**Hand-over after the customer visit**

The customer leases small assembly cells to factories, runs them itself and pays for every repair. It wants a six-axis collaborative arm with a two-finger gripper that senses force, to work beside people without a fence. It will take 3,000 a year. This is a premium product: an hour of standstill hurts more than the purchase price.

**Work**
- Payload 5 kg at the tool face, gripper included. Reach 850 mm from the base axis.
- Every joint turns at 180°/s. The base serves stations all round, so it needs a full turn.
- Returns to a taught point within 0.05 mm.
- Parts are up to 90 mm wide and 2 kg. Grip 40 N; full stroke within 1.5 s.
- Forces are sensed at the tool, up to 50 N, and at each finger.
- Operators change the gripper by hand, without tools. Setters must be able to fix it at an angle for side-loaded bins.

**People and stops**
- With power lost, the gripper keeps its part and the arm sags no more than 30 mm at the tool.
- A trapped person must be freed by pushing the unpowered arm.

**Fits to**
- Pedestal: 200 mm square plate, four M8 threads and two 8 mm pins on a 132 mm circle.
- Other tools: ISO 9409-1-50-4-M6.
- The customer's cabinet: 48 V, 570 W at most; a separate 24 V, 2 A output; two RS-485 ports; a two-channel safety relay.

**Site**
- Indoors, dust and splashes: IP54 for the arm. The gripper works dry.
- Two people carry it: 25 kg at most, gripper included.
- A failed joint is exchanged on site within an hour, with hand tools.

**Our side**
We machine and assemble precision aluminium parts. We don't cut gears or wind motors, and there is money for six casting tools at most. Assembly is by hand.

The designer's answer:

### What full stretch asks of the joints

I take 425 mm for the upper arm, 392.2 mm for the forearm and 99.7 mm for the wrist. With wrist 2 lying 133.3 mm beside the base axis, the tool face gets to √(916.9² + 133.3²) = 927 mm.

- **Shoulder:** the payload asks 5 × 9.81 × 0.917 = 45 N m. The arm's own weight brings that to about 110 N m, or 120 with 5 kg on top of the gripper (estimates to be tested). A load centred 100 mm beyond the tool face can add 5 × 9.81 × 0.123 = 6 N m.
- **Wrist 1:** 5 kg centred 100 mm beyond the tool face has a lever of √(99.7² + 199.6²) = 223 mm, so 10.9 N m, and about 12 with the wrist's own weight.
- **Accuracy:** 0.05 mm at 927 mm is 11 seconds of arc. Play in a reducer decides this, not strength.

### Choices that shape the arm

| Question | Chosen | Rejected, and why |
|---|---|---|
| Reducer | strain wave, 101:1 | planetary: 3 minutes of play is 0.8 mm at the tool |
| Joint sizes | two, three joints of each | large ones throughout: 1.36 kg more gear and motor per wrist joint adds 34 N m at the shoulder, 144 in all against 127 rated. Six tailored housings, with foot and elbow, need eight casting tools |
| Brake | sprung pin in a star, behind a slip clutch | friction brake: its magnet must hold back about 125 N whenever the arm runs. The pin's coil takes 1.5 W, and somewhat more with a stronger spring |
| Finger motion | parallelogram links | straight slides: their rails stay as wide as the open hand when it is shut |
| Gripper supply | outside cable from the 24 V output | the tool socket: it gives 0.6 A and the finger motor takes 1.5 A |

The upper tube runs 138 mm beside the base axis and the forearm 7 mm, so the forearm can fold back beside the upper arm, until the links meet at an elbow angle of about 165° (an estimate).

### One joint stack, built twice

From output to cap: flange, gear, frameless motor, brake, encoders, board.

| | Base, shoulder, elbow | Wrists |
|---|---|---|
| Worst steady load | 116–126 N m | about 12 N m |
| Motor × 101 × 0.7 | 1.8 → 127 N m | 0.25 → 17.7 N m |
| Reducer: average / repeated / momentary | 140 / 204 / 369 N m | 14 / 36 / 70 N m |
| Controller's peak | 150 N m | 28 N m |
| Brake holds at least, with new linings | 1.9 × 101 = 192 N m | 0.22 × 101 = 22 N m |

At 180°/s the motors run at 30 × 101 = 3,030 rpm. The crossed roller bearing inside each reducer carries the output, so no second bearing is needed; its moment rating must be confirmed with the supplier.

**Slip clutch.** In the large joints a 125 N wave spring clamps the star between two linings at 20 mm mean radius: 125 × 2 × 0.39 × 20 = 1.95 N m. Lining friction varies from 0.35 to 0.43, so a fine-threaded nut sets each clutch on a torque gauge. Forced, a large joint gives way at 289 N m at most (estimate), below the reducer's 369.

**Encoders.** One ring turns with the rotor. The other sits on a tube that brings the output's angle back through the hollow shaft. Its 19 bits give 2π × 927 / 2¹⁹ = 0.011 mm at the tool.

### Tubes and seams

The upper tube is 80 mm across with a 4 mm wall. Under 5 kg its bending lowers the tool 0.12 mm; a 60 mm tube of the same wall would give 0.31 mm. Stress is low: 150 N m on the 3.5 mm wall at its bored ends is 10 MPa, and about three times that at the edge of the cross pin's hole.

Links meet in spigots with radial screws, ten M4 on the large seams. At 289 N m each carries 289,000 / 52 / 10 = 556 N, or 72 MPa in shear at the thread root, and up to twice that where the load bends the seam. A dowel clocks each seam and a rubber band covers it. Turning seams get a PTFE ring pressed outward by an O-ring.

### Feeling force at the tool

A four-spoked wheel, gauged on both faces, is the only path from tool plate to arm apart from a soft O-ring and the gripper's outside cable. The plate has 0.2 mm of clearance all round. Each spoke ends on a 0.8 mm leaf that gives along the spoke, so a side force bends the two spokes across it.

### A hand that stays shut

Links of 60 mm swing from 3° to 62.5°: 2 × 60 × (sin 62.5° − sin 3°) = 100 mm between the pads. Shut is the hardest place for force. There 40 N needs 40 × 59.9 / 8.68 = 276 N per finger, about 600 N at the nut with friction. An M6 × 1 screw then asks 0.4 N m, and the gear motor gives 0.45. The screw's 3.4° lead is below its friction angle, so the grip survives a power cut. The nut's 9.9 mm at 7.8 mm/s takes 1.3 s.

The gripper hooks over a 4 mm bar and tips in until a sprung wedge with a 10° face draws it onto two cones. Its body tilts to 90° each way in 30° steps.

### What each family is made of

| Pieces | Material | Process and what it asks |
|---|---|---|
| Joint housings | aluminium A380 | die-cast, 3,000 to 9,000 of each a year; 1° draft, 0.5 mm stock on seats |
| Foot, elbow bend | aluminium A356 | gravity die casting; a sand core for the bend's curved bore |
| Tubes, collars, flanges, shields, tool plate, sensor case | aluminium 6061-T6 | turned; the two arm tubes sawn from drawn tube, their ends faced and bored |
| Gripper frame, covers, links, bracket | aluminium 6061-T6 | milled, anodised |
| Sensor wheel | aluminium 7075-T6 | turned, then milled |
| Rotor shafts | steel C45 | turned, seal lands hardened, seats ground |
| Brake stars, clutch washers | spring steel | stamped |
| Cover plates | aluminium 5052-H32 | stamped |
| Clutch nuts; spindle nut | stainless 303; phosphor bronze | turned; milled |
| Caps | PC-ABS | moulded, parted on the sloping rim |
| Slide rings; bands | PTFE; NBR | turned; moulded |

Three housings, foot and bend make five casting tools. Reducers, motors, bearings, encoders, solenoids and fingertip sensors are bought.

### Wires, and a stop that needs no software

Power, return and bus leads run from board to board through the side ports and the cable tubes, 14 mm bore in large joints and 8 mm in small. From joint to joint each lead has its own plug. One stop line from the safety relay feeds the converter for the gate drivers and brake coils, and a second enables it; opening either removes their supply. A separate logic supply keeps the encoders counting.

### Building and exchanging joints

Each joint is finished on the bench: stator bonded in, rotor set, shield and brake, gear, output flange, encoders, board. The arm then grows from the foot outward, its leads fed through each seam before the screws go in. To exchange a joint, take off the caps, unplug the leads, roll the bands aside and undo the radial screws.

### Against the brief

- **Payload 5 kg, reach 850 mm:** reach met, 927 mm. The shoulder isn't shown to bear it: 110 + 6 = 116 N m is within a tenth of the rated 127, and the arm's weight in it is an estimate, to be worked out piece by piece; to be tested.
- **180°/s:** needs 3,030 rpm of the motors; to be tested loaded.
- **Full turn of the base:** the joint allows 360° each way. The outside gripper cable sets the working limit, half a turn each way. It leaves the arm 80 mm from the base axis, so half a turn takes up π × 80 = 251 mm of it; an open bow on the bench behind the foot holds about 300 mm. Whether it pays out and back without catching on the arm's own plug is to be tested.
- **0.05 mm:** to be tested.
- **Parts 90 mm, 1.5 s:** met, 100 mm and 1.3 s.
- **Grip 40 N, part 2 kg, kept without power:** at friction 0.5 the pads hold 40 N against 19.6, and the screw locks itself; to be tested.
- **Force sensing to 50 N:** to be calibrated, as are the fingertips' bought 50 N sensors. A full payload of 5 kg already takes 49 N of that range, so the wheel is calibrated up to 49 + 50 = 99 N. With the payload centred 100 mm beyond the tool face and the 50 N pushing at the fingertips, it bears 6 + 12 = 18 N m. That puts 18,000 / 42 = 429 N on each of two spokes: 429 × 8 / 24 = 143 MPa at the hub and about 160 MPa in the leaves (estimate), where 7075-T6 yields at about 500 but bears only about 160 over 5 × 10⁸ reversals, so the wheel's fatigue life, notches included, must be worked out. How small a force it still tells apart under such a load is to be measured.
- **Change without tools, angled setting:** met by a button pushed 4 mm and by 30° steps; what force frees the self-locking wedge after hard loads is to be measured. Released with the tool face down, the gripper hangs from the bar by the hook's 1.2 mm lip: its weight, 27 mm beside the bar and about 90 mm beyond it (estimate), swings it arctan(27/90) = 17°, and the lip holds to arccos(1.3/2.5) = 59°. A knock can still lift it off, so the hand on the button must steady it, and hold it in any other pose; to be tested, also with the body tilted.
- **Sag 30 mm:** missed. The star has four arms, so a joint can turn 90/101 = 0.9° before the pin catches. Shoulder, elbow and wrists together give 26 mm in the worst pose. The clutch then slips further while it stops the rotor, at the shoulder by up to 0.9 × 116 / (192 − 116) = 1.4°, or 22 mm, so the arm can sag 48 mm at full load; to be tested, with the pin's drop time. Each star must get eight arms: 45/101 = 0.45° gives 13 mm and halves the slip too. But at 180°/s an arm then passes every 60 / (3,030 × 8) = 2.5 ms, in which a spring of about 0.5 N drops the 3.8 g pin 0.4 mm at most, so it could skip and let the arm fall. The pin's spring and magnet must be stronger; their forces are to be worked out, and the catch tested at full speed.
- **Freeing a person:** missed. At full stretch it takes up to 289 / 0.92 = 314 N at the tool, more when lifting or with the arm folded. That is heavy; to be tested. Each joint needs a hand release that lifts its brake pin while held, so that only gear friction and the arm's weight resist. Someone must bear that weight meanwhile, and the caps need another seal. How the release reaches the pin through the cap, and how one helper can hold several, is to be worked out. A finger caught in the gripper stays caught, as the screw locks itself: only a tool frees it, by a fingertip's two screws. The spindle needs a hand release too.
- **Beside people without a fence:** not shown. Contact forces and pinch points must be measured against ISO/TS 15066, and the working speeds set by them.
- **Pedestal, ISO tool face:** met; the foot is 149 mm across, with its bolts and pins on 132 mm, and the tool face has four M6 on 50 mm round a 31.5 mm recess.
- **24 V output, RS-485:** met; the gripper takes 1.55 A of the 2 A, and arm and gripper use one port each.
- **Safety relay:** it must switch both stop lines, the 48 V contactor and, through two more contacts, the finger motor; its contacts are to be confirmed with the customer.
- **570 W:** the shoulder alone at 116 N m and 180°/s takes about 521 W at its motor's shaft, and brakes, gate drivers and logic take 24 W. Whether the other 25 W cover the motors' losses is to be worked out. The controller must share power between joints; to be tested.
- **IP54, exchange within an hour:** to be tested.
- **25 kg:** met, 21.6 kg.
- **Six casting tools:** met, five dies and a core box for the bend.
- **Life:** open; hours for gears, linings and moving cables must be worked out from the cells' duty.
- **Cost:** not costed.

Two more points. The joints have no hard stops, so the controller alone protects the wires and keeps the folded arm off itself. That stays open: each joint needs hard stops or safety-rated limits. The pads also draw back 32 mm from shut to open, which the controller must correct.

**Open points, not yet in the model that follows**
- These hold up its release: hand releases for joints and gripper, hard stops or safety-rated limits, and eight-armed brake stars with their pins' springs and magnets.

design.py (build123d, millimetres) builds the pieces and their assembly, and ends with product, the parts list, where each made piece names the folder of its shop programs. Part 1 of 4:

FILE: design.py
"""Six-axis collaborative arm (5 kg, 850 mm) with a quick changer and a two-finger sensing gripper."""

import math
from collections import defaultdict
from dataclasses import dataclass
from functools import cache

from build123d import *


# ---------------------------------------------------------------- axes and pose
SHOULDER_HEIGHT = 162.5
UPPER_ARM = 425
FOREARM = 392.2
UPPER_OFFSET = 138  # upper tube beside the base axis
FOREARM_OFFSET = 7
WRIST_OFFSET = 133.3  # wrist 2 beside the base axis
WRIST_LENGTH = 99.7  # wrist 1 to wrist 3
TOOL_LENGTH = 99.6  # wrist 2 to the tool face
POSE = {"base": -71, "shoulder": 12.5, "elbow": 104, "wrist 1": -145, "wrist 2": -87, "wrist 3": -28}
TRAVEL = 360  # each way from the controller's zero
SPEED = 180
RATIO = 101  # flexspline held, circular spline drives

# ---------------------------------------------------------------- fits and threads
LEAD_IN = 0.4
SLIP = 0.02  # off a shaft's radius: pilots and bonded seats
SEAM_PLAY = 0.05  # off the radius of a seam's spigot
SNUG = 0.01  # radial play of ground and bored seats that take retaining compound
PRESS = 0.005  # onto the radius of a bearing's journal, k5
BOND_LINE = 0.05  # off the radius of a collar's spigot, for epoxy
TUBE_PRESS = 0.025  # onto the radius of the cable tube's seat
SEAL_LIP = 0.15  # a shaft seal's lip is drawn so far into its shaft
REAMER_LEAD = 0.6  # a blind reamed hole is so much deeper than its pin
BLIND_THREAD = 7
DOWEL_PRESS = 0.02  # undersize of a dowel reamer
DOWEL_SLOT = (0.02, 0.6)  # beside a pilot, a dowel stands in a radial slot: its play across and along
PITCH = {2.5: 0.45, 3: 0.5, 4: 0.7, 6: 1, 8: 1.25}
CLEAR = {2.5: 2.9, 3: 3.4, 4: 4.5, 6: 6.6, 8: 8.5}
SUNK_HEAD = {3: 5.5, 4: 8.4}  # ISO 14581
CAP_HEAD = {2.5: 4.5, 3: 5.5, 4: 7, 6: 10, 8: 13}  # ISO 4762
STOCK = 0.5  # on machined faces of the die castings
DRAFT = 1
TAPER = math.tan(math.radians(DRAFT))


# ---------------------------------------------------------------- seams
@dataclass(frozen=True)
class Seam:
    """A spigot in a bore, with a ring of radial screws under a rubber band."""

    name: str
    r: float  # outside
    bore: float  # radius, H7
    seat: float  # length under the band
    screw: int
    length: int
    count: int


LARGE_SEAM = Seam("Large", 57.5, 52, 10, 4, 16, 10)
FOREARM_SEAM = Seam("Forearm", 48.5, 43, 10, 4, 16, 10)
SMALL_SEAM = Seam("Small", 37.5, 33, 6.6, 3, 10, 8)
SEAM_GAP = 1.5  # from a seam's face to the housing that turns on it
BRIM = 1.1  # of the output flange in that gap; it has the radius of the band's seat, like a collar's step
SEAM_DRAW = 0.1  # the countersinks lie so much deeper than the threads, so the screws draw the faces together
SEAM_PIN = (2.8, 5.5)  # the radial dowel that clocks a seam: below the face, length in the spigot
SEAM_SLOT = (3.02, 4.8)  # for that dowel: width, depth
GLIDE = (1.9, 2.1, 0.8, 1.5)  # seal of a turning seam: its groove above the face, the groove's width, the PTFE ring's wall, the cord of the O-ring under it
GLIDE_LEAD = (0.5, 20)  # lead-in for that O-ring at both ends of the PTFE ring's bore: length, angle
GLIDE_GAP, SQUEEZE = 0.2, 0.2  # round the output flange; share by which O-rings are squeezed
BAND_SINK, BAND_THICK, BAND_GRIP = 0.8, 1.35, 0.9  # the grip is a stretch of 1.6 to 2.5 %
BAND_BEAD = (0.3, 0.5)  # inside each edge of a band: height, width
HEAD_SINK = 0.2


# ---------------------------------------------------------------- joint modules
@dataclass(eq=False)
class Size:
    """One size of joint. Its axis is z, with the cap up."""

    name: str
    seam: Seam
    r: float  # barrel
    out: float  # down to the output seam
    blend: float  # of the port into the barrel
    rim: float  # height of the sloping rim on the axis
    crown: tuple  # height of the cap: far side, port side
    shoulder: tuple  # rounding of the cap: width, height on the far side, height on the port side
    post_r: float
    posts: tuple  # angles of the standoffs and cap screws
    window: tuple  # cable way from the port: width, bottom, top
    plate: float  # output flange above its seam
    screw: int  # thread of the gear's screws
    gear: tuple
    teeth_r: float
    spline: tuple
    hat: float  # thickness of the flexspline's flange
    pilot_r: float
    roller: float  # half diagonal
    gear_screws: tuple  # radius, count, length
    flange_screws: tuple  # radius, count, length
    web: float
    bearing: tuple  # bore radius, outer radius, width
    seal: tuple  # in the web
    nose_r: float  # the shaft under the wave generator
    nose_seal: tuple  # in the output flange
    shaft_bore: float
    tube: tuple  # cable tube: bore radius, outer radius
    stator: tuple
    stator_bore: float
    stator_rim: float
    rotor_lift: float  # of the magnets above the front bearing
    winding: float  # height of the end windings
    rotor_bore: float
    phase_wire: float
    amps: float  # the motor's rated current
    star: tuple  # root radius, thickness
    arm: tuple  # width of the star's arms at root and tip
    clutch: tuple  # radii of the shaft and of the clutch washer
    clutch_nut: tuple  # height, pitch, travel each way for setting
    nose_clip: tuple  # DIN 471, under the wave generator: groove radius, thickness, width, height of the lugs
    clutch_spring: tuple  # working height, strip, waves, turns, free height, newtons
    preload_spring: tuple
    pin_r: float  # where the brake pin stands
    solenoid: tuple  # radius, thread of its nose, diameter of its pin
    shield: tuple  # height of the pilot, thickness of the plate
    tracks: tuple  # outer radii of the output and motor encoder rings
    steady: tuple  # bearing of the cable tube beside its encoder ring: bore radius, outer radius, width
    nut_r: float  # the ring nut that clamps both
    plug_x: float  # the row of plugs on the board
    torque: tuple  # N m. Rated: the motor at 70 % efficiency, or what the gear bears; peak: the controller's limit

    def __post_init__(self):
        """Heights along the axis, from the output up."""
        self.mouth = SEAM_GAP - self.out
        self.cavity = self.gear[0] + 0.5
        self.glide_z = GLIDE[0] - self.out
        self.glide_root = self.cavity - GLIDE[2] - GLIDE[3] * (1 - SQUEEZE)
        self.gear_base = self.plate - self.out
        self.nose_clip_z = self.gear_base + 0.8 - COUPLING_END_PLAY
        self.grease_seal = math.ceil(2 * self.teeth_r) / 2 + 0.5
        self.gear_seat = self.gear_base + self.gear[1]
        self.floor = self.gear_seat + self.web
        self.seal_z = self.gear_seat + PILOT_DEPTH
        self.front_z = self.seal_z + self.seal[1] + 1
        self.rotor_z = self.front_z + self.bearing[2] + self.rotor_lift
        self.stator_z = self.rotor_z + MAGNET_OVER
        self.stator_top = self.stator_z + self.stator[1]
        self.rotor_top = self.stator_top + MAGNET_OVER
        self.star_z = self.stator_top + self.winding + 1
        self.star_top = self.star_z + self.star[1]
        self.washer_z = self.star_top + LINING
        self.nut_z = self.washer_z + CLUTCH_WASHER + self.clutch_spring[0]
        self.rear_z = self.nut_z + self.clutch_nut[0] + self.clutch_nut[2] + NUT_GAP
        self.deck = self.rear_z + self.shield[0]
        self.shield_top = self.deck + self.shield[1]
        self.board_z = self.shield_top + LONG_STANDOFF[0]
        self.track_z = self.board_z - READER[2] - READER_GAP
        self.shaft_end = self.track_z - RING_THICK - 0.5
        self.encoder_z = self.shaft_end - RING_HUB
        self.ring_bore = self.bearing[0] - 0.1
        self.steady_z = self.encoder_z - self.steady[2]
        self.cover_z = self.board_z + BOARD + STANDOFF[0]
        self.cap_seat = self.cover_z + COVER_PLATE + SHORT_STANDOFF[0]
        self.board_r = self.r - WALL - 1.5
        self.flat = self.r - 10  # shield and board leave a cable way on the port side
        self.riser = self.r - 6.5


WALL = 3
RIM_SLOPE = 0.38
POST_WIDTH, POST_THREAD = 6.5, 8
PILOT_DEPTH = 1.5
MAGNET_OVER = 2
DRIVE_FLAT = (0.2, 2.8)  # two flats on the rotor shaft: above the nose, length
FLAT_PLAY = 0.04  # ground off each flat; under a minute of arc at the output, where the joint's encoder reads
COUPLING, COUPLING_TONGUE, COUPLING_FLOAT = (4, 1.5), (5, 1.5), 0.15  # the gear's Oldham ring: wall, floor; its tongues: width, height; radial play on the shaft
COUPLING_END_PLAY = 0.15  # of Oldham ring and wave generator, between the shaft's shoulder and the circlip
AIR_GAP = 0.6
CLUTCH_WASHER, LINING = 0.5, 0.5
CLUTCH_KEY = (5, 1.2)  # the shaft's round keyway for the clutch washer: cutter, depth
NUT_GAP, NUT_HOLES = 0.3, (2, 4)  # from the slackest clutch nut to the rear bearing; for its pin spanner: diameter, count
STAR_ARMS = 4
SOLENOID, SOLENOID_PITCH, BRAKE_STROKE = 14, 0.75, 2.5
GREASE_CORD = 1  # O-ring between the circular spline and the output flange
RING_THICK, RING_HUB = 2, 3.7
RING_SCREW = (2.5, 4, 155)  # set screw of the motor's encoder ring: thread, length, angle at which a key passes over the rim
RING_NUT = (1.8, 0.5)  # height, pitch
READER, READER_GAP = (3.6, 7, 1.6), 0.8
HEAT_BLOCK, HEAT_SCREWS = (19, 20, 9.5), (11, 3.5)  # under the large joints' bridge; its screws: spacing, counterbore
GAP_PAD = (6.5, 19, 3)  # squeezed to 2.5
BOARD = 1.6
COVER_PLATE, COVER_HOLE, COVER_ARM = 1, 10, 7
SHORT_STANDOFF, STANDOFF, LONG_STANDOFF = (6, 5, 4.6), (8, 5, 6), (12, 10, 6)  # M3: body, stud, inner thread
CAP_WALL, CAP_BEAD, CAP_LEAN, CAP_NOTCH, CAP_GAP = 2, 1.6, 3, 6.6, 0.8
CAP_RIBS, CAP_RIB = (150, 180, 210), 0.8  # on the tall side of the wrists' caps: angles, radius
CAP_BEAD_TOP = (3.4, 4.2)  # where the bead begins and ends its blend into the wall
GASKET, GASKET_FITTED, GASKET_ROOM = 4, 2.6, 0.4  # closed-cell EPDM; rim, standoffs, cap and sheet stray by 0.5 (1.2 at worst) of its 1.4 of squeeze
WIRE, WIRE_BEND = 2, 7
PLUG_PITCH, PLUG_HEIGHT, FLAT_PLUG = 3.5, 9, 6
PLUGS = {"Power plug": (1, 3), "Return plug": (1, 3), "Bus plug": (5, 1), "Motor plug": (3, PLUG_PITCH), "Signal plug": (2, 2)}  # ways, pitch; the first three pass a bore of 6
FLAT_PLUGS = {"Flat power plug": (2, PLUG_PITCH, 4), "Flat signal plug": (4, 1.25, 3), "Flat supply plug": (5, 1.25, 3), "Flat lead plug": (2, 1.5, 3), "Gauge plug": (6, 1.25, 3), "Tool socket plug": (8, 1.25, 3)}  # ways, pitch, height
MOTOR_PLUG_Y, POWER_PLUG_Y, RETURN_PLUG_Y, BUS_PLUG_Y = 9, -0.4, -4.6, -11

LARGE = Size(
    "Large", LARGE_SEAM, r=58, out=63.5, blend=4, rim=36.5, crown=(62.5, 67.5), shoulder=(9, 7, 3.5), post_r=48, posts=(45, 135, 225, 315), window=(44, -10, 30),
    plate=5.5, screw=4, gear=(55, 34), teeth_r=31.75, spline=(42.5, 10), hat=3.5, pilot_r=45, roller=3.5, gear_screws=(51, 12, 30), flange_screws=(38.5, 10, 25),
    web=7, bearing=(15, 21, 7), seal=(20, 4), nose_r=13, nose_seal=(17, 4), shaft_bore=10.5, tube=(7, 9.5),
    stator=(42.5, 17), stator_bore=31.5, stator_rim=2.2, rotor_lift=-1.5, winding=5.5, rotor_bore=25.5, phase_wire=2, amps=13.3,
    star=(22.5, 1.5), arm=(6, 2.6), clutch=(17.5, 22.5), clutch_nut=(2.5, 0.75, 0.8), nose_clip=(12.45, 1.2, 3.1, 4.5), clutch_spring=(3, 0.55, 3, 2, 7, 125), preload_spring=(2, 0.5, 5, 1, 2.6, 150),
    pin_r=34, solenoid=(7, 10, 5), shield=(3.5, 4.5), tracks=(15, 24), steady=(8.5, 11.5, 4), nut_r=11, plug_x=35, torque=(127, 150))
SMALL = Size(
    "Small", SMALL_SEAM, r=38, out=50, blend=5, rim=27, crown=(51, 53), shoulder=(6, 5, 5), post_r=29, posts=(55, 180, 305), window=(28, -10, 20),
    plate=3.5, screw=3, gear=(35, 23.5), teeth_r=17.8, spline=(25, 6), hat=2.5, pilot_r=28, roller=2, gear_screws=(32, 8, 20), flange_screws=(22, 8, 16),
    web=6, bearing=(8.5, 13, 5), seal=(12.5, 3), nose_r=7.5, nose_seal=(10.5, 3), shaft_bore=6, tube=(4, 5.5),
    stator=(25, 8), stator_bore=17.5, stator_rim=1.6, rotor_lift=2.5, winding=4, rotor_bore=13, phase_wire=1.4, amps=3.4,
    star=(14, 1), arm=(4, 2.2), clutch=(10, 14), clutch_nut=(2, 0.5, 0.4), nose_clip=(7.15, 1, 2.2, 3.6), clutch_spring=(1.5, 0.25, 3, 2, 3.5, 24), preload_spring=(1.5, 0.4, 3, 1, 2.2, 60),
    pin_r=21, solenoid=(5, 6, 3), shield=(1.5, 3.3), tracks=(10, 14.5), steady=(5, 7.5, 3), nut_r=6.3, plug_x=17.5, torque=(14, 28))

LARGE_PORT = UPPER_OFFSET - LARGE.out
SMALL_PORT = WRIST_LENGTH - SMALL.out
LONG_PORT = WRIST_OFFSET - FOREARM_OFFSET - SMALL.out

# ---------------------------------------------------------------- foot, tubes and elbow
FOOT_R, FOOT_SKIRT, FOOT_HOLLOW, FOOT_THROAT = 74.5, 18, 54, 50
FOOT_HEIGHT = SHOULDER_HEIGHT - LARGE.out
FOOT_BOLT_R, FOOT_BOLT_SEAT = 66, 20  # 4 x M8 on a 132 circle
FOOT_BOLT = (8, 30)
BENCH = FOOT_BOLT[1] - FOOT_BOLT_SEAT  # the bolts go so far into the bench that carries the arm
FOOT_SCALLOP = (59.3, 8.5, 50)  # root from the axis, its radius, half angle
FOOT_EDGE = (0.4, 25)  # the outer edge of each bolt's seat is broken: width, arc
FOOT_PIN = (8, 10)  # two locating holes
INLET_Z, INLET_THREAD, INLET_SEAT, INLET_DEPTH = 30, (16, 1.5), 67, 14
UPPER_TUBE_R, FOREARM_TUBE_R, TUBE_WALL, COLLAR_WALL = 40, 33, 4, 7.5
TUBE_SOCKET = (3.5, 36)  # wall and depth of the bored ends
TUBE_PIN_Z, UPPER_TUBE_PINS, FOREARM_TUBE_PINS = 22, (0, 0), (0, 180)  # a cross pin under a strap clocks each collar: from the end, angles
UPPER_FLARE, ELBOW_FLARE, WRIST_FLARE = (3.5, 17), (7, 20), (4, 10)  # lengths of a collar's rim and of all that shows
BEND_UP = UPPER_OFFSET - FOREARM_OFFSET - LARGE.out
BEND_OUT, BEND_STRAIGHT, BEND_WALL, BEND_STOCK = 77, 12, 5, 1.5
STRAP = (23, 2)  # width, thickness
UPPER_STRAPS, FOREARM_STRAPS = (116, 303), (126, 319)
UPPER_CABLE_SIDE, FOREARM_CABLE_SIDE = 325, 255  # angles round the tubes
TOOL_CABLE = 4.5

# ---------------------------------------------------------------- tool flange; z = 0 is the tool face, +z points out of it
FLANGE_LENGTH = TOOL_LENGTH - SMALL.out
TOOL_R, TOOL_BOLT_R, TOOL_RECESS, TOOL_PIN = 31.5, 25, (15.75, 6.2), (6, 6.5)  # ISO 9409-1-50-4-M6
TOOL_PLATE, TOOL_PROUD, TOOL_THREAD, TOOL_SINK = 13, 6.5, 8, 7.5
TOOL_SEAL = (30.5, 1.5, -9.5)  # O-ring: bore radius, cord, height
TOOL_GAP = 0.2  # round the tool plate, which only the flexure carries
FLEXURE_Z, FLEXURE = -19.5, 6
FLEXURE_HUB, FLEXURE_RIM, SPOKE, SPOKE_ROOT = 13, 24, 4, 1.6
LEAF_AT, LEAF, LEAF_SLOT = 21, 0.8, (21, 3)  # each spoke ends on a leaf, with a slot behind it: from the axis; thickness; length, width
HUB_SCREW_R, HUB_DOWEL_R, RIM_SCREW_R, HUB_PILOT, HUB_THREAD = 8.5, 9.5, 28, 4, 7.1
SOCKET_Z, SOCKET_SEAT, SOCKET_FLAT, SOCKET_THREAD = -30, 36.2, 12, (8, 1)
BOARD_SPACER = (1.6, 3, 6)  # bore radius, radius, length
TOOL_BOARD_Z = FLEXURE_Z - FLEXURE - BOARD_SPACER[2]
TOOL_BOARD = (32, 18)  # radius, and the flat that clears the socket
GAUGE, GAUGE_R = (4, 3.6, 0.3), 15.5  # on both faces of each spoke by the hub, where it bends most
EDGE_PLUGS, GAUGE_PLUG_X = 14, 13.5  # the row of plugs along that flat
TOOL_PLUG_X, TOOL_POWER_Y, TOOL_BUS_Y = -10, -4.5, 4

# ---------------------------------------------------------------- quick changer and gripper, on from the tool face; the fingers open along x
CHANGER_R, CHANGER, CHANGER_SEAT, CHANGER_DOWEL = 35.5, 14, 5.5, 4
# The bracket rests on two cones, about midway between hook and lug. The wedge draws the lug in, and so the hook up against its bar
CHANGER_GAP = 0.3
CONE_AT, CONE, CONE_ANGLE, CONE_SHANK = (22.5, -7.5), (4, 3), 30, (5, 5, 0.025)  # x, y; radius at the changer's face, depth; half angle; diameter, length, interference
CONE_SEAT, CONE_PILOT = CONE[0] / math.tan(math.radians(CONE_ANGLE)), (3.3, 7.5)
CONE_SHIM, CONE_RECESS = (2.55, 5, 0.2), (10.5, 0.7)  # DIN 988, picked from 0.1 to 0.3 on a master changer, which is 0.2 each way at the lug: bore radius, radius, thickness; diameter, depth
CONE_FLOOR = CHANGER + CHANGER_GAP + CONE_RECESS[1]
CONE_COLLAR = CONE_FLOOR - CONE_SHIM[2] - CHANGER
BAR_Y, BAR_Z, BAR = -27, 8.5, (4, 28)
HOOK, HOOK_SEAT, HOOK_LIP = (16, -30.8, -19.5), 5, 1.2  # width, from and to along y; diameter of the bar's seat; height of the lip before it
HOOK_THROAT = (BAR_Y + HOOK_SEAT / 2 + 0.1, BAR_Z - BAR[0] / 2 + HOOK_LIP)
TIP_ROOM, TIP_STEP = 3, (-21, 1)  # to tip the gripper in: off the bracket's face; off the changer's, up to that y
LUG, LUG_END, LUG_LEAD, TOE_LEAD, LUG_SLOT, LUG_FORK = (18, 9, 19.5), 3.5, 1.2, 2.2, (4, 5.4), (6, 10.8)  # slot: depth past the grip, height; fork: width, z of its floor
WEDGE_GRIP, WEDGE_SLOPE = (11, 6.6), 10  # y and z where it bears on the lug; it locks itself, lies 3.5 over the toe, and takes up 0.35 each way in 2 of travel
WEDGE, WEDGE_FLOOR, WEDGE_NOSE, WEDGE_REBATE, WEDGE_PLAY = (16, -2.5, 12.5), 2, 7.3, 5, 0.1  # nose: z where its ramp begins
KEEPER, KEEPER_Z, KEEPER_SCREW_X, KEEPER_THREAD = (38, -4, 8), 11, 14, 8.3
LATCH_Z, LATCH_WALL, LATCH_BACK, LATCH_STROKE, LATCH_PIN = 8.7, 20.5, -9, 4, (3, 30)
LATCH_SPRING, SPRING_HOLE = (0.7, 6, 8, 19), (6.5, 4.5, 6.5)  # wire, outside, coils, free length; diameter, y of its floor, z
POCKET_R, GUIDE_R = 3.5, 2.5
POCKETS = {"keeper's recess": ((KEEPER[0] + 0.2, KEEPER[1] - 0.1, KEEPER[2] + 0.1), KEEPER_Z, POCKET_R), "lug's pocket": ((22, 3, LATCH_WALL), 3, POCKET_R),
           "wedge's stop": ((22, 3, 8.8), WEDGE_FLOOR, GUIDE_R), "wedge's guide": ((WEDGE[0] + 2 * WEDGE_PLAY, LATCH_BACK, 8), WEDGE_FLOOR, GUIDE_R),
           "hook's pocket": ((HOOK[0] + 2, -32.2, -10.5), 1, POCKET_R)}  # outline, floor, corners
BUTTON, BUTTON_Y, BUTTON_BORE = (14, 6, 6), 31.5, 4  # it stays within the wrist's outline, and frees the lug only 1.5 below the changer's rim: a fingertip can, a flat face can't
LATCH_PIN_Y = BUTTON_Y + BUTTON_BORE - LATCH_PIN[1]
BRACKET, BRACKET_EDGES = 10, (0.8, 0.4)
TILT_Z, TILT_SCREW_Y, TILT_WASHER = 50, 13, (19, 2.5)
TILT_HOLES, TILT_THREAD, TILT_PIVOT, TILT_PIVOT_SEAT = 12, 10, (6, 12), 5  # with the ears' screws out, the body tilts to 90 degrees each way, in steps of 30
EAR_R, EAR, EAR_NECK, EAR_SCREW_Y, EAR_SCREW_SINK = 20, 8, (23, 6), 7, 4
BODY_HALF, BODY_TOP, FRAME_THICK, FRAME_END = 25, 27, 36, 116
EAR_X = BODY_HALF + TILT_WASHER[1]
BULGE_HALF, BULGE_FROM, BULGE_Z, BODY_END = 33, 101, 122, 148
ROOM_HALF, ROOM_TOP, BULKHEAD = 18, 42, (99, 105)
COVER, COVER_BEVEL, COVER_SCREW_SINK, COVER_THREAD = 7, 2, 1.5, 4.3
COVER_SCREW_BORE = (6, COVER_SCREW_SINK - (6 - SUNK_HEAD[3]) / 2)  # diameter, depth down to the cone
COVER_SCREW_Z, COVER_DOWEL_Z, SIGHT_HOLE = (68, 103), 96, 2
MOTOR = (12, 52)  # radius, length
MOTOR_PILOT, MOTOR_SCREW_X = 6, 9.5
SPINDLE, SPINDLE_LENGTH, SPINDLE_ROOT = 6, 42, 12
NUT = (20, 17.8, 9)
GRIPPER_BOARD_Y, GRIPPER_BOARD, GRIPPER_BOARD_Z, GRIPPER_BOARD_HOLES = -12.5, (34, 70), 70, (24, 63)
LEAD_HOLE, LEAD_NOTCH = (4.5, 45.5), (11, 73, 96.5)  # through the board: radius, z; x, from, to
OUTER_PIVOT, INNER_STEP = (17, 119), (-9.5, 16)  # x, z
LINK, LINK_WIDTH, LINK_GAP, LINK_R, LINK_WEB = 60, 26, 18, 7, 4
LINK_HOLES, LINK_SCREW_Z = ((-3, 24), (-3, 38)), 36  # small holes in its cheeks, and the screw in its back
INNER_R, TONGUE, TONGUE_LENGTH = 4, 8, 18
EYE_RELIEF = (4.2, 4.5)  # at each end of the inner link's eye, so that only its middle grips the pin: diameter, depth
LEVER, LEVER_PIN = 10, 3
SLEEVE = (2.05, LINK_R - 0.3, LINK_GAP - 0.2)  # closes the link's fork, captive on the pivot pin: bore radius, radius, length
PIN, PIN_PLAY, PIVOT_PIN = 4, 0.05, 45
BUSH, OUTER_BUSH, INNER_BUSH = (6, 5.1), 10, 14  # seat in a cover: diameter, depth; lengths: their ends locate the links
NUT_SLOT = (OUTER_PIVOT[0] - LEVER - 1.7, LEVER_PIN + PIN_PLAY)  # floor from the axis, width
FINGER_SHUT, FINGER_POSE, FINGER_OPEN = 3, 6, 62.5  # link angles: 0 to 100 between the pads
TIP_X, TIP_THICK, TIP_Z, TIP_R, TIP_SCREWS = 4, 5, 43, 12, (11, 18)  # from the knuckle's outer pin
TIP_ROOT, KNUCKLE_WEB = (7, 22, 16), 5.5  # root: from, to, width
TIP_GROOVE = (6, 2, 0.5)  # radius, width, depth
TIP_HOLES = (1.5, 2.2, 31)  # two in its neck: diameter, y, z
SENSOR_PEG = (2, 9.5)  # diameter, and from the sensor's axis
SENSOR, PAD_CARRIER, PAD_SPIGOT = (11.5, 9), 5, (9, 5)
PAD_BORE = PAD_SPIGOT[0] - 0.2  # stretched over the carrier
PAD = OUTER_PIVOT[0] + LINK * math.sin(math.radians(FINGER_SHUT)) + TIP_X - SENSOR[1] - PAD_CARRIER
SENSOR_CABLE, SENSOR_CABLE_Z, SENSOR_PLUG = 1.8, 22, (4.2, 99)
PORT_HEXAGON, PLUG_RIBS = 10, (19.5, 21.5, 23.5)  # across the flats of socket and dust cap; grooves between the ribs of the plug's tail
GRIPPER_SOCKET, SERVICE_PORT, LAMP = (-7, 78), (-10, 89), (7, 94)  # y, z
NOTCH_PLUG_X, LAMP_PLUG_Z, MOTOR_PLUGS, CABLE_PLUG = 6, 92, (-3.5, 3, 54), 26  # motor's and encoder's x, z
DOWELS = {"Large drive dowel": (4, 10), "Small drive dowel": (3, 8), "Locating dowel": (TOOL_PIN[0], 10), "Retaining bar": BAR,
          "Seam dowel": (3, 8), "Tube pin": (5, 10), "Cover dowel": (3, 8), "Tilt pivot": TILT_PIVOT, "Latch pin": LATCH_PIN,
          "Pivot pin": (PIN, PIVOT_PIN), "Link pin": (PIN, LINK_WIDTH), "Lever pin": (LEVER_PIN, LINK_WIDTH), "Knuckle pin": (PIN, 16)}

UP = (Align.CENTER, Align.CENTER, Align.MIN)
DOWN = (Align.CENTER, Align.CENTER, Align.MAX)
FLIP = Rot(180, 0, 0)
TO_X = Rot(0, 90, 0)
TO_Y = Rot(-90, 0, 0)


# ================================================================ shared sketches and features
def polar(r, angle):
    return r * math.cos(math.radians(angle)), r * math.sin(math.radians(angle))


def circle_of(r, count, z=0, start=0):
    return [Rot(0, 0, start + 360 * k / count) * Pos(r, 0, z) for k in range(count)]


def section(*corners, rounds=()):
    """Half section of a round piece. A corner is (radius, z) or (radius, z, chamfer); rounds are (corner's number, radius)."""
    with BuildSketch(Plane.XZ) as half:
        Polygon(*[c[:2] for c in corners], align=None)
        for r, z, *edge in corners:
            if edge:
                chamfer(half.vertices().sort_by_distance((r, z, 0))[0], edge[0])
        for k, radius in rounds:
            fillet(half.vertices().sort_by_distance((*corners[k], 0))[0], radius)
    return half.sketch


def tapped(places, d, depth):
    """Blind threads down each place's z, with the tap drill three pitches deeper."""
    with Locations(*places):
        Cylinder(d / 2, depth, align=DOWN, mode=Mode.SUBTRACT)
        Cylinder((d - PITCH[d]) / 2, depth + 3 * PITCH[d], align=DOWN, mode=Mode.SUBTRACT)


def drilled(places, d, depth):
    with Locations(*places):
        Cylinder(d / 2, depth, align=DOWN, mode=Mode.SUBTRACT)


def dowelled(places, dowel):
    """Reamed holes that hold half of a dowel's length."""
    d, length = DOWELS[dowel]
    drilled(places, d - DOWEL_PRESS, length / 2 + REAMER_LEAD)


def dowel_slot(at, dowel):
    """Its length lies along the place's x."""
    with BuildSketch(Plane(at)) as slot:
        SlotCenterToCenter(DOWEL_SLOT[1], DOWELS[dowel][0] + DOWEL_SLOT[0])
    return slot.sketch


def make_o_ring(bore, cord):
    with BuildPart() as ring:
        Torus(bore + cord / 2, cord / 2)
    return ring.part


def make_ring(bore, r, height):
    with BuildPart() as ring:
        Cylinder(r, height, align=UP)
        Hole(bore)
    return ring.part


def seam_screws(seam, r=None, draw=0):
    """Radial places round a seam whose face is z = 0, with the bore below it; at the screws' heads, or at radius r."""
    return [at * TO_X for at in circle_of(r or seam.r - BAND_SINK - HEAD_SINK + SEAM_DRAW / 2, seam.count, -seam.seat / 2 - draw, 180 / seam.count)]


def seam_pin(seam):
    """Where the clocking dowel leaves the spigot."""
    return Pos(seam.bore, 0, -SEAM_PIN[0]) * TO_X


def seam_thread(seam):
    return round(seam.length - seam.r + seam.bore + 2.5)


def cut_seam(seam, face):
    """The female half of a seam: end face, band seat, bore, countersunk holes and the dowel's slot."""
    seat_r, deep = seam.r - BAND_SINK, seam.seat + 1
    cutter = section((0, -deep), (seam.bore, -deep), (seam.bore, 0, LEAD_IN), (seat_r, 0), (seat_r, -seam.seat), (seam.r + 1, -seam.seat), (seam.r + 1, 3), (0, 3))
    revolve(face * cutter, Axis(face), mode=Mode.SUBTRACT)
    hole, mouth, wall = CLEAR[seam.screw] / 2, SUNK_HEAD[seam.screw] / 2 + 2 * HEAD_SINK, seam.r - seam.bore
    countersunk = section((0, -wall), (hole, -wall), (hole, HEAD_SINK + hole - mouth), (mouth, HEAD_SINK), (0, HEAD_SINK))
    drill = revolve(countersunk, mode=Mode.PRIVATE)
    with Locations(*[face * at for at in seam_screws(seam, seat_r, SEAM_DRAW)]):
        add(drill, mode=Mode.SUBTRACT)
    with Locations(face * Pos(seam.bore - 1, 0)):
        Box(wall + 2, *SEAM_SLOT, align=(Align.MIN, Align.CENTER, Align.MAX), mode=Mode.SUBTRACT)


def posts(size, z=0):
    return [Rot(0, 0, angle) * Pos(size.post_r, 0, z) for angle in size.posts]


def gear_screws(size, z=0):
    r, count, _ = size.gear_screws
    return circle_of(r, count, z, 0 if size is LARGE else 180 / count)  # clear of the posts


def flange_screws(size, z=0):
    return circle_of(*size.flange_screws[:2], z)


def flange_dowel(size):
    r, count, _ = size.flange_screws
    return Rot(0, 0, 240 / count) * Pos(r, 0, size.gear_base)  # between a flange screw and a seam screw


def rim_plane(size, lift=0):
    return Plane((0, 0, size.rim + lift), x_dir=(1, 0, RIM_SLOPE), z_dir=(-RIM_SLOPE, 0, 1))


def port_face(port):
    return Pos(port, 0, 0) * TO_X


# ================================================================ joint housing
def neck(size, port):
    """The side port: round at its band, flaring to a saddle just inside the barrel."""
    seam, band = size.seam, port - size.seam.seat

    def outline(flare, reach=1):
        points = []
        for k in range(48):
            across, up = polar(1, 7.5 * k + 30)
            barrel = math.sqrt((size.r - 0.2) ** 2 - (seam.r * across) ** 2)
            rise, run = polar(1, flare)
            wider = (size.blend + size.r / 4 * across**2) * (1 - rise)
            points.append(((band + (barrel - band) * run) * reach, seam.r * across, (seam.r + wider) * up))
        return Wire([Edge.make_spline(points, periodic=True, parameters=list(range(49)))])

    outlines = [outline(flare) for flare in range(0, 91, 15)]
    root = outline(90, 0)
    skin = Shell.make_loft(outlines).faces() + Shell.make_loft([outlines[-1], root], ruled=True).faces()
    return Solid(Shell([Face(outlines[0]), *skin, Face(root)])).fix()


def deck_blank(size):
    """Carries the stator's sleeve and the posts up to the shield where the rim is lower."""
    low, top, r = size.rim - RIM_SLOPE * size.r, size.deck + STOCK, size.post_r + POST_WIDTH / 2 + 0.5
    with BuildPart() as blank:
        revolve(section((0, low), (r + 2 * TAPER * (top - low), low), (r, top), (0, top)))
    return blank.part


@cache
def housing_outside(size, port):
    seam, deck = size.seam, deck_blank(size)
    with BuildPart() as body:
        with Locations((0, 0, size.mouth - STOCK)):
            Cylinder(size.r, 3 * size.r, align=UP, rotation=(0, 0, 180))
        add(neck(size, port))
        with Locations(port_face(port - seam.seat)):
            Cone(seam.r - 0.2, seam.r - 0.5, seam.seat + STOCK, align=UP)
        split(bisect_by=rim_plane(size, STOCK), keep=Keep.BOTTOM)
        add(deck)
    return body.part


@cache
def gear_room(size):
    """As cast, from the output end up to the lip behind the shaft seal."""
    wall, low, lip = size.gear[0] + 0.2, size.mouth - STOCK - 1, size.front_z - 1
    seat, pilot, seal = size.gear_seat - STOCK, size.pilot_r - STOCK, size.seal[0] - STOCK
    with BuildPart() as room:
        revolve(section((0, low), (wall, low), (wall - TAPER * (seat - low), seat), (pilot, seat), (pilot - 0.2, size.seal_z - STOCK), (seal, size.seal_z - STOCK),
                        (seal - 0.2, lip - STOCK), (0, lip - STOCK), rounds=[(2, 0.8)]))
    return room.part


@cache
def motor_room(size):
    """As cast, from the cap end: bearing hub, stator sleeve, posts, and the cable way round the sleeve."""
    top, deck, hub_top = size.crown[1], size.deck + STOCK, size.front_z + size.bearing[2]
    seat, hub, lip = size.bearing[1] - STOCK, size.bearing[1] + WALL, size.bearing[1] - 2
    bore, ledge, sleeve, wall = size.stator[0] - 0.3, size.stator[0] - size.stator_rim + 0.6, size.stator[0] + WALL, size.r - WALL
    lean = TAPER * (deck - size.floor)
    with BuildPart() as room:
        revolve(section((0, size.front_z - 1 - STOCK), (lip - STOCK - 0.2, size.front_z - 1 - STOCK), (lip - STOCK, size.front_z + STOCK), (seat - 0.3, size.front_z + STOCK),
                        (seat, hub_top), (hub, hub_top), (hub + 0.4, size.floor), (ledge - 0.3, size.floor), (ledge, size.stator_z + STOCK),
                        (bore - TAPER * (deck - size.stator_z), size.stator_z + STOCK), (bore, deck), (sleeve, deck), (sleeve + lean, size.floor),
                        (wall - 0.5, size.floor), (wall - 0.5 + TAPER * 0.7 * (top - size.floor), top), (0, top), rounds=[(6, 1.5), (7, 1.5), (12, 0.8), (13, 0.8)]))
        with BuildSketch(Plane.XY.offset(size.floor - 1)):
            with Locations(*[Rot(0, 0, angle) * Pos(size.stator[0] + 1, 0) for angle in size.posts]):
                Rectangle(size.r - size.stator[0], POST_WIDTH + lean, align=(Align.MIN, Align.CENTER))
        extrude(amount=deck - size.floor + 1, taper=DRAFT, mode=Mode.SUBTRACT)
        with BuildSketch(Plane.XY.offset(deck + 1)):  # notch for the motor leads
            with Locations((size.stator[0] - 1.5, MOTOR_PLUG_Y)):
                Rectangle(14, 2 * PLUG_PITCH + 5)
        extrude(amount=size.stator_top - deck - 1, taper=DRAFT)
    return room.part


@cache
def port_room(size, port):
    """As cast, from the side port: up to the barrel, and through its cable window."""
    mouth, bore, (width, low, high) = port + STOCK + 1, size.seam.bore - 0.3, size.window
    blunt = math.sqrt(size.r**2 - (bore - 3) ** 2)
    with BuildPart() as room:
        with Locations(port_face(mouth)):
            Cone(bore - TAPER * (mouth - blunt), bore, mouth - blunt, align=DOWN)
        Cylinder(size.r - 0.4, 3 * size.r, rotation=(0, 0, 180), mode=Mode.SUBTRACT)
        with BuildSketch(Plane.YZ.offset(size.r + 1)):
            with Locations((0, (low + high) / 2)):
                RectangleRounded(width, high - low, 6)
        window = extrude(amount=size.stator[0] + WALL - size.r, taper=2 * DRAFT, mode=Mode.PRIVATE)
        add((window - motor_room(size)).solids().sort_by(SortBy.VOLUME)[-1])
    return room.part


def rim_inside(size):
    """The rim is milled outside this oval, which clears the deck."""
    with BuildSketch(rim_plane(size)) as oval:
        Ellipse(*rim_oval(size.r - WALL - 1))
    return oval.sketch


def make_housing(size, port):
    cavity, stator, seat = size.cavity, size.stator[0] + SLIP, size.bearing[1] + SNUG
    hub_top, lip, land = size.front_z + size.bearing[2], size.front_z - 1, rim_plane(size).to_local_coords(rim_inside(size))
    with BuildPart() as housing:
        add(housing_outside(size, port))
        for room in (gear_room(size), motor_room(size), port_room(size, port)):
            add(room, mode=Mode.SUBTRACT)
        # seats of the gear, the shaft seal, the front bearing, the stator and the shield
        revolve(section((0, size.mouth - 2), (size.r + 1, size.mouth - 2), (size.r + 1, size.mouth), (cavity, size.mouth, LEAD_IN), (cavity, size.gear_seat),
                        (size.pilot_r, size.gear_seat, LEAD_IN), (size.pilot_r, size.seal_z), (size.seal[0], size.seal_z, LEAD_IN), (size.seal[0], lip), (seat - 2, lip),
                        (seat - 2, size.front_z), (seat, size.front_z), (seat, hub_top - LEAD_IN), (seat + 1, hub_top + 1 - LEAD_IN), (seat + 1, size.stator_z),
                        (stator, size.stator_z), (stator, size.deck, LEAD_IN), (size.board_r + 0.5, size.deck), (size.board_r + 0.5, size.deck + 2), (0, size.deck + 2)), mode=Mode.SUBTRACT)
        with BuildSketch(rim_plane(size)):  # the gasket's land
            Circle(2 * size.r)
            add(land, mode=Mode.SUBTRACT)
        extrude(amount=2 * STOCK, mode=Mode.SUBTRACT)
        drilled(gear_screws(size, size.floor + 1), size.screw, size.web + 1)
        tapped(posts(size, size.deck), 3, POST_THREAD)
        cut_seam(size.seam, port_face(port))
    return housing.part


# ================================================================ cap
def cap_lean(size):
    """How far the cap's tall side leans in."""
    return math.tan(math.radians(CAP_LEAN)) * (size.crown[0] - size.shoulder[1] - size.rim - CAP_GAP + RIM_SLOPE * size.r)


def cap_rib(size, angle):
    """Rises from the bead, and fades into the wall."""
    far = (1 - polar(1, angle)[0]) / 2
    x, y = polar(size.r - 0.3, angle)
    root = Vector(x, y, size.rim + CAP_GAP + RIM_SLOPE * x + 1.5)
    span = Vector(*polar(size.r - 0.7 - far * cap_lean(size), angle), size.crown[0] - size.shoulder[1]) - root
    with BuildPart(Plane(root, z_dir=span)) as rib:
        Cone(CAP_RIB, CAP_RIB / 2, span.length, align=UP)
    return rib.part


def cap_form(size, inset, bead=0):
    """The cap's wedge, lofted through tilted ovals from the rim to the crown."""

    def oval(far, near):
        far, near = Vector(far[0], 0, far[1]), Vector(near[0], 0, near[1])
        span = near - far
        with BuildSketch(Plane((far + near) / 2, x_dir=span, z_dir=(-span.Z, 0, span.X))) as sketch:
            Ellipse(span.length / 2, span.X / 2)
        return sketch.sketch

    def over_rim(r, lift):
        return oval((-r, rim + lift - RIM_SLOPE * r), (r, rim + lift + RIM_SLOPE * r))

    rim, r, (width, far_high, near_high) = size.rim + CAP_GAP, size.r - 0.1 - inset, size.shoulder
    far_z, near_z = size.crown[0] - far_high, size.crown[1] - near_high
    far_r = r - cap_lean(size)
    crown = []
    for angle in range(0, 81, 16):
        out, up = polar(1, angle)
        inward = (width - inset) * (1 - out)
        crown.append(oval((inward - far_r, far_z + (far_high - inset) * up), (r - 0.2 - inward, near_z + (near_high - inset) * up)))
    skirt = [over_rim(r + bead, 0), over_rim(r + bead - 0.1, CAP_BEAD_TOP[0]), over_rim(r, CAP_BEAD_TOP[1])] if bead else [over_rim(r, 0)]
    with BuildPart() as form:
        loft([*skirt, crown[0]], ruled=True)
        loft(crown)
    return form.part


def notches(size, z, width):
    """A slot at each cap screw that runs out through the side."""
    with BuildSketch(Plane.XY.offset(z)) as slots:
        with Locations(*[at * Pos(6, 0) for at in posts(size)]):
            SlotCenterToCenter(12, width)
    return slots.sketch


@cache
def cap_outside(size):
    ribs = [cap_rib(size, angle) for angle in CAP_RIBS if size is SMALL]
    with BuildPart() as body:
        add(cap_form(size, 0, CAP_BEAD))
        for rib in ribs:
            add(rib)
        extrude(notches(size, size.cap_seat + CAP_WALL + 12, CAP_NOTCH + 0.8), -12, taper=2, mode=Mode.SUBTRACT)
    return body.part


def rim_oval(r):
    """Radii of a circle that is drawn up onto the sloping rim."""
    return r * math.hypot(1, RIM_SLOPE), r


@cache
def cap_inside(size):
    with BuildPart() as room:
        add(cap_form(size, CAP_WALL))
        with BuildSketch(rim_plane(size, CAP_GAP)):  # the gasket's rebate
            Ellipse(*rim_oval(size.r + GASKET_ROOM))
        extrude(amount=GASKET_FITTED * math.hypot(1, RIM_SLOPE) - CAP_GAP, dir=(0, 0, 1))
        extrude(notches(size, size.cap_seat + 12, CAP_NOTCH + 4), -12, taper=2, mode=Mode.SUBTRACT)
        with Locations(*posts(size, size.cap_seat)):
            Cone(CLEAR[3] / 2 + 0.05, CLEAR[3] / 2, CAP_WALL, align=UP)
    return room.part


def make_cap(size):
    with BuildPart() as cap:
        add(cap_outside(size))
        add(cap_inside(size), mode=Mode.SUBTRACT)
    return cap.part


def gasket_place(size):
    """Square to the sloping rim it leans, so it lies against the low end of the cap's rebate. It is drawn unsqueezed, in the middle of its gap"""
    return rim_plane(size).location * Pos(GASKET_FITTED * RIM_SLOPE - GASKET_ROOM, 0, (GASKET_FITTED - GASKET) / 2)


def make_gasket(size):
    with BuildPart() as gasket:
        with BuildSketch():
            Ellipse(*rim_oval(size.r))
            Ellipse(*rim_oval(size.r - WALL), mode=Mode.SUBTRACT)
        extrude(amount=GASKET)
    return gasket.part


# ================================================================ seams, foot, tubes and elbow
def band_bore(seam):
    return seam.r - BAND_SINK - BAND_GRIP


def make_band(seam):
    """It bears on two beads, one on the brim and one behind the countersinks, which shut in the seam, the dowel's slot and the screws.
    Drawn as moulded, into its seat; stretched onto it, it stands prouder"""
    bore, r, low, top, (high, wide) = band_bore(seam), seam.r - BAND_SINK + BAND_THICK, -seam.seat, BRIM - 0.1, BAND_BEAD
    with BuildPart() as band:
        revolve(section((bore, low), (r, low), (r, top, 0.3), (bore, top), (bore, top - wide), (bore + high, top - wide - high), (bore + high, low + wide + high), (bore, low + wide)))
    return band.part


def make_slide_ring(size):
    """Lies in the output flange's groove, where an O-ring presses it into the housing's bore"""
    bore, top, (lead, angle) = size.cavity - GLIDE[2], GLIDE[1] - 0.1, GLIDE_LEAD
    mouth = bore + lead * math.tan(math.radians(angle))
    with BuildPart() as ring:
        revolve(section((mouth, 0), (size.cavity, 0), (size.cavity, top), (mouth, top), (bore, top - lead), (bore, lead)))
    return ring.part


def foot_bolts(z):
    return circle_of(FOOT_BOLT_R, 4, z, 45)


def foot_scallop():
    root, r, angle = FOOT_SCALLOP
    apex, (x, y) = root + r - r / math.sin(math.radians(angle)), polar(40, angle)
    with BuildSketch() as vee:
        Polygon((apex, 0), (apex + x, -y), (apex + x, y), align=None)
        fillet(vee.vertices().sort_by(Axis.X)[0], r)
    return vee.sketch


def foot_seat_r():
    """Where a bolt's seat ends, and its broken edge begins."""
    share = (FOOT_BOLT_SEAT - FOOT_SKIRT) / (FOOT_HEIGHT - LARGE_SEAM.seat - FOOT_SKIRT)
    return FOOT_R - share * (FOOT_R - LARGE_SEAM.r) - FOOT_EDGE[0]


def make_foot():
    seam, neck_z, seat_r = LARGE_SEAM, FOOT_HEIGHT - LARGE_SEAM.seat, foot_seat_r()
    edge = Rot(0, 0, -FOOT_EDGE[1] / 2) * section((seat_r, 0), (seat_r + 1, -1), (seat_r + 1, 0))
    with BuildPart() as foot:
        revolve(section((FOOT_HOLLOW, 0), (FOOT_R, 0, 0.5), (FOOT_R, FOOT_SKIRT), (seam.r, neck_z), (seam.r, FOOT_HEIGHT), (FOOT_THROAT, FOOT_HEIGHT), rounds=[(2, 12)]))
        cut_seam(seam, Pos(0, 0, FOOT_HEIGHT))
        for at in circle_of(0, 4, FOOT_BOLT_SEAT, 45):
            extrude(at * foot_scallop(), FOOT_HEIGHT, dir=(0, 0, 1), mode=Mode.SUBTRACT)
            revolve(at * edge, Axis.Z, FOOT_EDGE[1], mode=Mode.SUBTRACT)
        drilled(foot_bolts(FOOT_BOLT_SEAT), CLEAR[8], FOOT_BOLT_SEAT)
        drilled([at * FLIP for at in circle_of(FOOT_BOLT_R, 2)], *FOOT_PIN)
        inlet = Pos(0, FOOT_R, INLET_Z) * TO_Y
        drilled([inlet], INLET_THREAD[0] + 8, FOOT_R - INLET_SEAT)
        drilled([inlet], INLET_THREAD[0], 30)
    return foot.part


def collar_pin(tube_r, flare):
    return Pos(tube_r, 0, flare[1] + TUBE_PIN_Z) * TO_X


def make_collar(seam, tube_r, flare):
    """The flared end of a tube: one spigot is screwed into a seam, the other bonded and pinned into the tube."""
    rim, length = flare
    spigot, end = tube_r - TUBE_SOCKET[0] - BOND_LINE, length + TUBE_SOCKET[1] - 1
    mouth, bore, step = seam.r - BAND_SINK - HEAD_SINK - seam.length, tube_r - COLLAR_WALL, seam.r - BAND_SINK
    with BuildPart() as collar:
        revolve(section((mouth, -seam.seat, LEAD_IN), (seam.bore - SEAM_PLAY, -seam.seat, LEAD_IN), (seam.bore - SEAM_PLAY, 0), (step, 0), (step, SEAM_GAP), (seam.r, SEAM_GAP, 0.3), (seam.r, rim),
                        (tube_r, length - 3), (tube_r, length), (spigot, length), (spigot, end, 0.8), (bore, end, 0.8), (bore, length - 6), (mouth, 0), rounds=[(6, 2), (7, 4)]))
        drilled(seam_screws(seam, seam.bore), seam.screw, seam.bore - mouth + 0.5)
        drilled([seam_pin(seam)], DOWELS["Seam dowel"][0] - DOWEL_PRESS, seam.bore - mouth + 0.5)
        drilled([collar_pin(tube_r, flare)], DOWELS["Tube pin"][0] - DOWEL_PRESS, COLLAR_WALL + 1)
    return collar.part


def tube_pins(r, length, angles):
    return [Rot(0, 0, angle) * Pos(r, 0, z) * TO_X for angle, z in zip(angles, (TUBE_PIN_Z, length - TUBE_PIN_Z))]


def make_tube(r, length, pins):
    bore, socket, deep = r - TUBE_WALL, r - TUBE_SOCKET[0], TUBE_SOCKET[1]
    with BuildPart() as tube:
        revolve(section((socket, 0, 0.6), (r, 0, 0.3), (r, length, 0.3), (socket, length, 0.6), (socket, length - deep), (bore, length - deep), (bore, deep), (socket, deep)))
        drilled(tube_pins(r, length, pins), DOWELS["Tube pin"][0] + DOWEL_PRESS, TUBE_WALL)
    return tube.part


BEND_FACES = ((LARGE_SEAM, Pos(0, 0, BEND_UP)), (FOREARM_SEAM, port_face(BEND_OUT)))


def bend_form(start, end, swell, past):
    """Circles fanned through a right angle, from the elbow joint's seam to the forearm's, with a straight at each end."""
    x, z = BEND_OUT - BEND_STRAIGHT, BEND_UP - BEND_STRAIGHT
    with BuildPart() as form:
        for angle in range(0, 91, 15):
            along, down = polar(1, angle)
            with BuildSketch(Plane((x - x * along, 0, z - z * down), x_dir=(along, 0, down), z_dir=(-down, 0, along))):
                Circle(start * along**2 + end * down**2 + swell * 2 * along * down)
        loft()
        for r, (_, face) in zip((start, end), BEND_FACES):
            extrude(form.faces().filter_by(GeomType.PLANE).sort_by_distance(face.position)[0], BEND_STRAIGHT + past)
    return form.part


def bend_outside(past=BEND_STOCK):
    return bend_form(LARGE_SEAM.r, FOREARM_SEAM.r, 0, past)


def bend_core(prints=BEND_STOCK):
    return bend_form(LARGE_SEAM.bore - BEND_STOCK, FOREARM_SEAM.bore - BEND_STOCK, FOREARM_SEAM.r - FOREARM_SEAM.bore + BEND_STOCK - BEND_WALL, prints)


def make_elbow_bend():
    with BuildPart() as bend:
        add(bend_outside())
        add(bend_core(), mode=Mode.SUBTRACT)
        for seam, face in BEND_FACES:
            cut_seam(seam, face)
    return bend.part


# ================================================================ inside a joint: made pieces
def make_output_flange(size):
    """Its recess centres it on the circular spline, whose dowel clocks it in a slot. The screws' friction carries the torque: 320 and 80 N m."""
    seam, low, face, dowel = size.seam, -size.out - size.seam.seat, size.gear_base, f"{size.name} drive dowel"
    tube, seal, lip, brim = size.tube[1], size.nose_seal, size.cavity - GLIDE_GAP, seam.r - BAND_SINK
    groove = [(lip, size.glide_z), (size.glide_root, size.glide_z), (size.glide_root, size.glide_z + GLIDE[1]), (lip, size.glide_z + GLIDE[1])]
    with BuildPart() as flange:
        revolve(section((tube, low, LEAD_IN), (seam.bore - SEAM_PLAY, low, LEAD_IN), (seam.bore - SEAM_PLAY, -size.out), (brim, -size.out), (brim, BRIM - size.out), (lip, BRIM - size.out),
                        *groove, (lip, face + 1.5, LEAD_IN),
                        (size.spline[0], face + 1.5, LEAD_IN), (size.spline[0], face), (seal[0], face, LEAD_IN), (seal[0], face - seal[1]), (tube, face - seal[1])))
        with Locations(*[at * FLIP for at in flange_screws(size, low)]):
            CounterBoreHole(CLEAR[size.screw] / 2, size.screw, flange_screw_seat(size) - low)
        tapped([Pos(0, 0, -size.out) * at for at in seam_screws(seam, seam.bore)], seam.screw, seam_thread(seam))
        drilled([Pos(0, 0, -size.out) * seam_pin(seam)], DOWELS["Seam dowel"][0] - DOWEL_PRESS, SEAM_PIN[1] + REAMER_LEAD)
        extrude(dowel_slot(flange_dowel(size), dowel), -DOWELS[dowel][1] / 2 - REAMER_LEAD, mode=Mode.SUBTRACT)
    return flange.part


def flange_screw_seat(size):
    return size.gear_base + size.spline[1] + size.screw + 2 - size.flange_screws[2]

def make_cable_tube(size):
    """Pressed into the output flange. At its other end a ring nut clamps the encoder ring and the bearing against a shoulder."""
    (bore, r), low, top = size.tube, -size.out - size.seam.seat, size.track_z + RING_NUT[0]
    held, journal = size.gear_base - size.nose_seal[1], size.steady[0] - PRESS
    with BuildPart() as tube:
        revolve(section((bore, low - 1.5, 0.8), (r + 1.2, low - 1.5, 0.3), (r + 1.2, low), (r + TUBE_PRESS, low), (r + TUBE_PRESS, held), (r - 0.1, held + 0.5), (r - 0.1, size.steady_z),
                        (journal, size.steady_z), (journal, top, 0.35), (bore, top, 0.3)))
    return tube.part


def generator_top(size):
    return size.gear_base + size.spline[1] + 5


def clutch_key(size):
    """Centre of the keyway's round."""
    return size.clutch[0] + CLUTCH_KEY[0] / 2 - CLUTCH_KEY[1], 0


def clutch_thread_end(size):
    _, pitch, travel = size.clutch_nut
    return size.nut_z - travel - 2 * pitch


def make_rotor_shaft(size):
    journal, nose, hub, clutch = size.bearing[0] + PRESS, size.nose_r - SNUG, size.rotor_bore - SLIP, size.clutch[0] - SLIP
    tip, end, collar, face = size.gear_base - size.nose_seal[1] + 0.5, size.shaft_end, size.rotor_bore + 1, size.star_z - LINING
    front, rear = size.front_z + size.bearing[2], size.rear_z + size.bearing[2]
    ring_seat, steady, floor = size.ring_bore - SLIP, size.steady[1] + PRESS, size.steady_z - 0.5

    def groove(r, z, root, clip, *_):
        return (r, z - 0.05), (root, z - 0.05), (root, z + clip + 0.05), (r, z + clip + 0.05)

    with BuildPart() as shaft:
        revolve(section((size.shaft_bore, tip, 0.3), (nose, tip, LEAD_IN), *groove(nose, size.nose_clip_z + 0.05, *size.nose_clip), (nose, generator_top(size)), (journal, generator_top(size), LEAD_IN),
                        (journal, front), (size.bearing[0] + 1.4, front), (size.bearing[0] + 1.4, front + 1.5), (hub, front + 1.5, LEAD_IN), (hub, size.rotor_top), (collar, size.rotor_top),
                        (collar, face, 0.3), (clutch, face), (clutch, size.rear_z, 0.5), (journal, size.rear_z), (journal, rear - 0.3),
                        (ring_seat, rear), (ring_seat, end, 0.3), (steady, end, 0.3), (steady, floor), (size.shaft_bore, floor)))
        with Locations(*circle_of(size.nose_r + DRIVE_FLAT[0] - FLAT_PLAY, 2, generator_top(size))):
            Box(size.nose_r, 2 * journal, DRIVE_FLAT[1], align=(Align.MIN, Align.CENTER, Align.MIN), mode=Mode.SUBTRACT)
        drilled([Pos(*clutch_key(size), size.rear_z)], CLUTCH_KEY[0], size.rear_z - size.star_top)
    return shaft.part


def make_clutch_washer(size):
    """Its nose lies in the shaft's keyway, so that only the linings slip."""
    with BuildPart() as washer:
        with BuildSketch() as flat:
            Circle(size.clutch[1])
            Circle(size.clutch[0] + 0.1, mode=Mode.SUBTRACT)
            with Locations(clutch_key(size)):
                Circle(CLUTCH_KEY[0] / 2 - 0.1)
            fillet(flat.vertices().filter_by(lambda v: abs(v.Y) > 1), 0.3)
        extrude(amount=CLUTCH_WASHER)
    return washer.part


def spanner_holes(size):
    return circle_of(sum(size.clutch) / 2, NUT_HOLES[1], size.clutch_nut[0])


def make_clutch_nut(size):
    """Sets the clutch's spring. The keyed washer keeps the slip torque off it."""
    (bore, r), high = size.clutch, size.clutch_nut[0]
    with BuildPart() as nut:
        revolve(section((bore, 0), (r, 0), (r, high, 0.3), (bore, high)))
        drilled(spanner_holes(size), NUT_HOLES[0], high)
    return nut.part


def heat_block_place(z=0):
    return Pos(LARGE.plug_x, MOTOR_PLUG_Y, LARGE.shield_top + z)


def heat_screws():
    return [Pos(0, side * HEAT_SCREWS[0] / 2) for side in (1, -1)]


def make_heat_block():
    """Leads the bridge's heat from two gap pads into the bearing shield."""
    with BuildPart() as block:
        Box(*HEAT_BLOCK, align=UP)
        with Locations(*[Pos(0, 0, HEAT_BLOCK[2]) * at for at in heat_screws()]):
            CounterBoreHole(CLEAR[3] / 2, 3, HEAT_SCREWS[1])
    return block.part


def make_bearing_shield(size):
    seat, pilot = size.bearing[1], size.stator[0] - SLIP
    roof = size.rear_z + size.bearing[2] + size.preload_spring[0]
    with BuildPart() as shield:
        revolve(section((seat, size.rear_z, LEAD_IN), (pilot, size.rear_z, 0.3), (pilot, size.deck), (size.board_r, size.deck, 0.3), (size.board_r, size.shield_top, 0.3),
                        (seat + 2.5, size.shield_top), (seat + 2.5, roof + 1.3, 0.3), (seat - 2.5, roof + 1.3), (seat - 2.5, roof), (seat, roof)))
        split(bisect_by=Plane.YZ.offset(size.flat), keep=Keep.BOTTOM)
        with Locations(*posts(size)):
            Hole(CLEAR[3] / 2)
        with Locations((0, size.pin_r)):
            Hole(size.solenoid[1] / 2)
        if size is LARGE:
            drilled([heat_block_place() * at for at in heat_screws()], 3, sum(size.shield))
    return shield.part


def make_brake_star(size):
    """A light ring with tapered arms, which spring when the pin stops them."""
    (root, tip), start, end = size.arm, size.star[0] - 1, size.pin_r + 1.5
    with BuildPart() as star:
        with BuildSketch() as flat:
            Circle(size.star[0])
            with PolarLocations(0, STAR_ARMS, 180 / STAR_ARMS):
                Polygon((start, -root / 2), (end, -tip / 2), (end, tip / 2), (start, root / 2), align=None)
            fillet(flat.vertices().filter_by(lambda v: math.hypot(v.X, v.Y) < size.pin_r and abs(v.Y) > 1), root / 2)
            fillet(flat.vertices().filter_by(lambda v: math.hypot(v.X, v.Y) > size.pin_r), 0.8)
            Circle(size.clutch[0] + 0.1, mode=Mode.SUBTRACT)
        extrude(amount=size.star[1])
    return star.part


def make_drive_board(size):
    with BuildPart() as board:
        with BuildSketch():
            Circle(size.board_r)
            split(bisect_by=Plane.YZ.offset(size.flat), keep=Keep.BOTTOM)
            Circle(COVER_HOLE / 2 + 0.3, mode=Mode.SUBTRACT)
            with Locations((0, size.pin_r)):
                Circle(size.solenoid[0] + 0.5, mode=Mode.SUBTRACT)
            with Locations(*posts(size)):
                Circle(1.6, mode=Mode.SUBTRACT)
        extrude(amount=BOARD)
    return board.part


def make_cover_plate(size):
    with BuildPart() as plate:
        with BuildSketch() as flat:
            Circle(size.plug_x - 5)
            with Locations(*[Rot(0, 0, angle) * Pos(size.post_r / 2, 0) for angle in size.posts]):
                Rectangle(size.post_r, COVER_ARM)
            with Locations(*posts(size)):
                Circle(COVER_ARM / 2)
            fillet(flat.vertices().filter_by(lambda v: math.hypot(v.X, v.Y) < size.plug_x and abs(v.Y) > 1), 2)
            Circle(COVER_HOLE / 2, mode=Mode.SUBTRACT)
            with Locations(*posts(size)):
                Circle(CLEAR[3] / 2, mode=Mode.SUBTRACT)
        extrude(amount=COVER_PLATE)
    return plate.part


# ================================================================ inside a joint: bought units
def race(size, play=0):
    r, z, half = size.spline[0] + 0.15, size.gear_seat - size.hat - size.roller - 3.5, size.roller - play
    return section((r - half, z), (r, z - half), (r + half, z), (r, z + half))
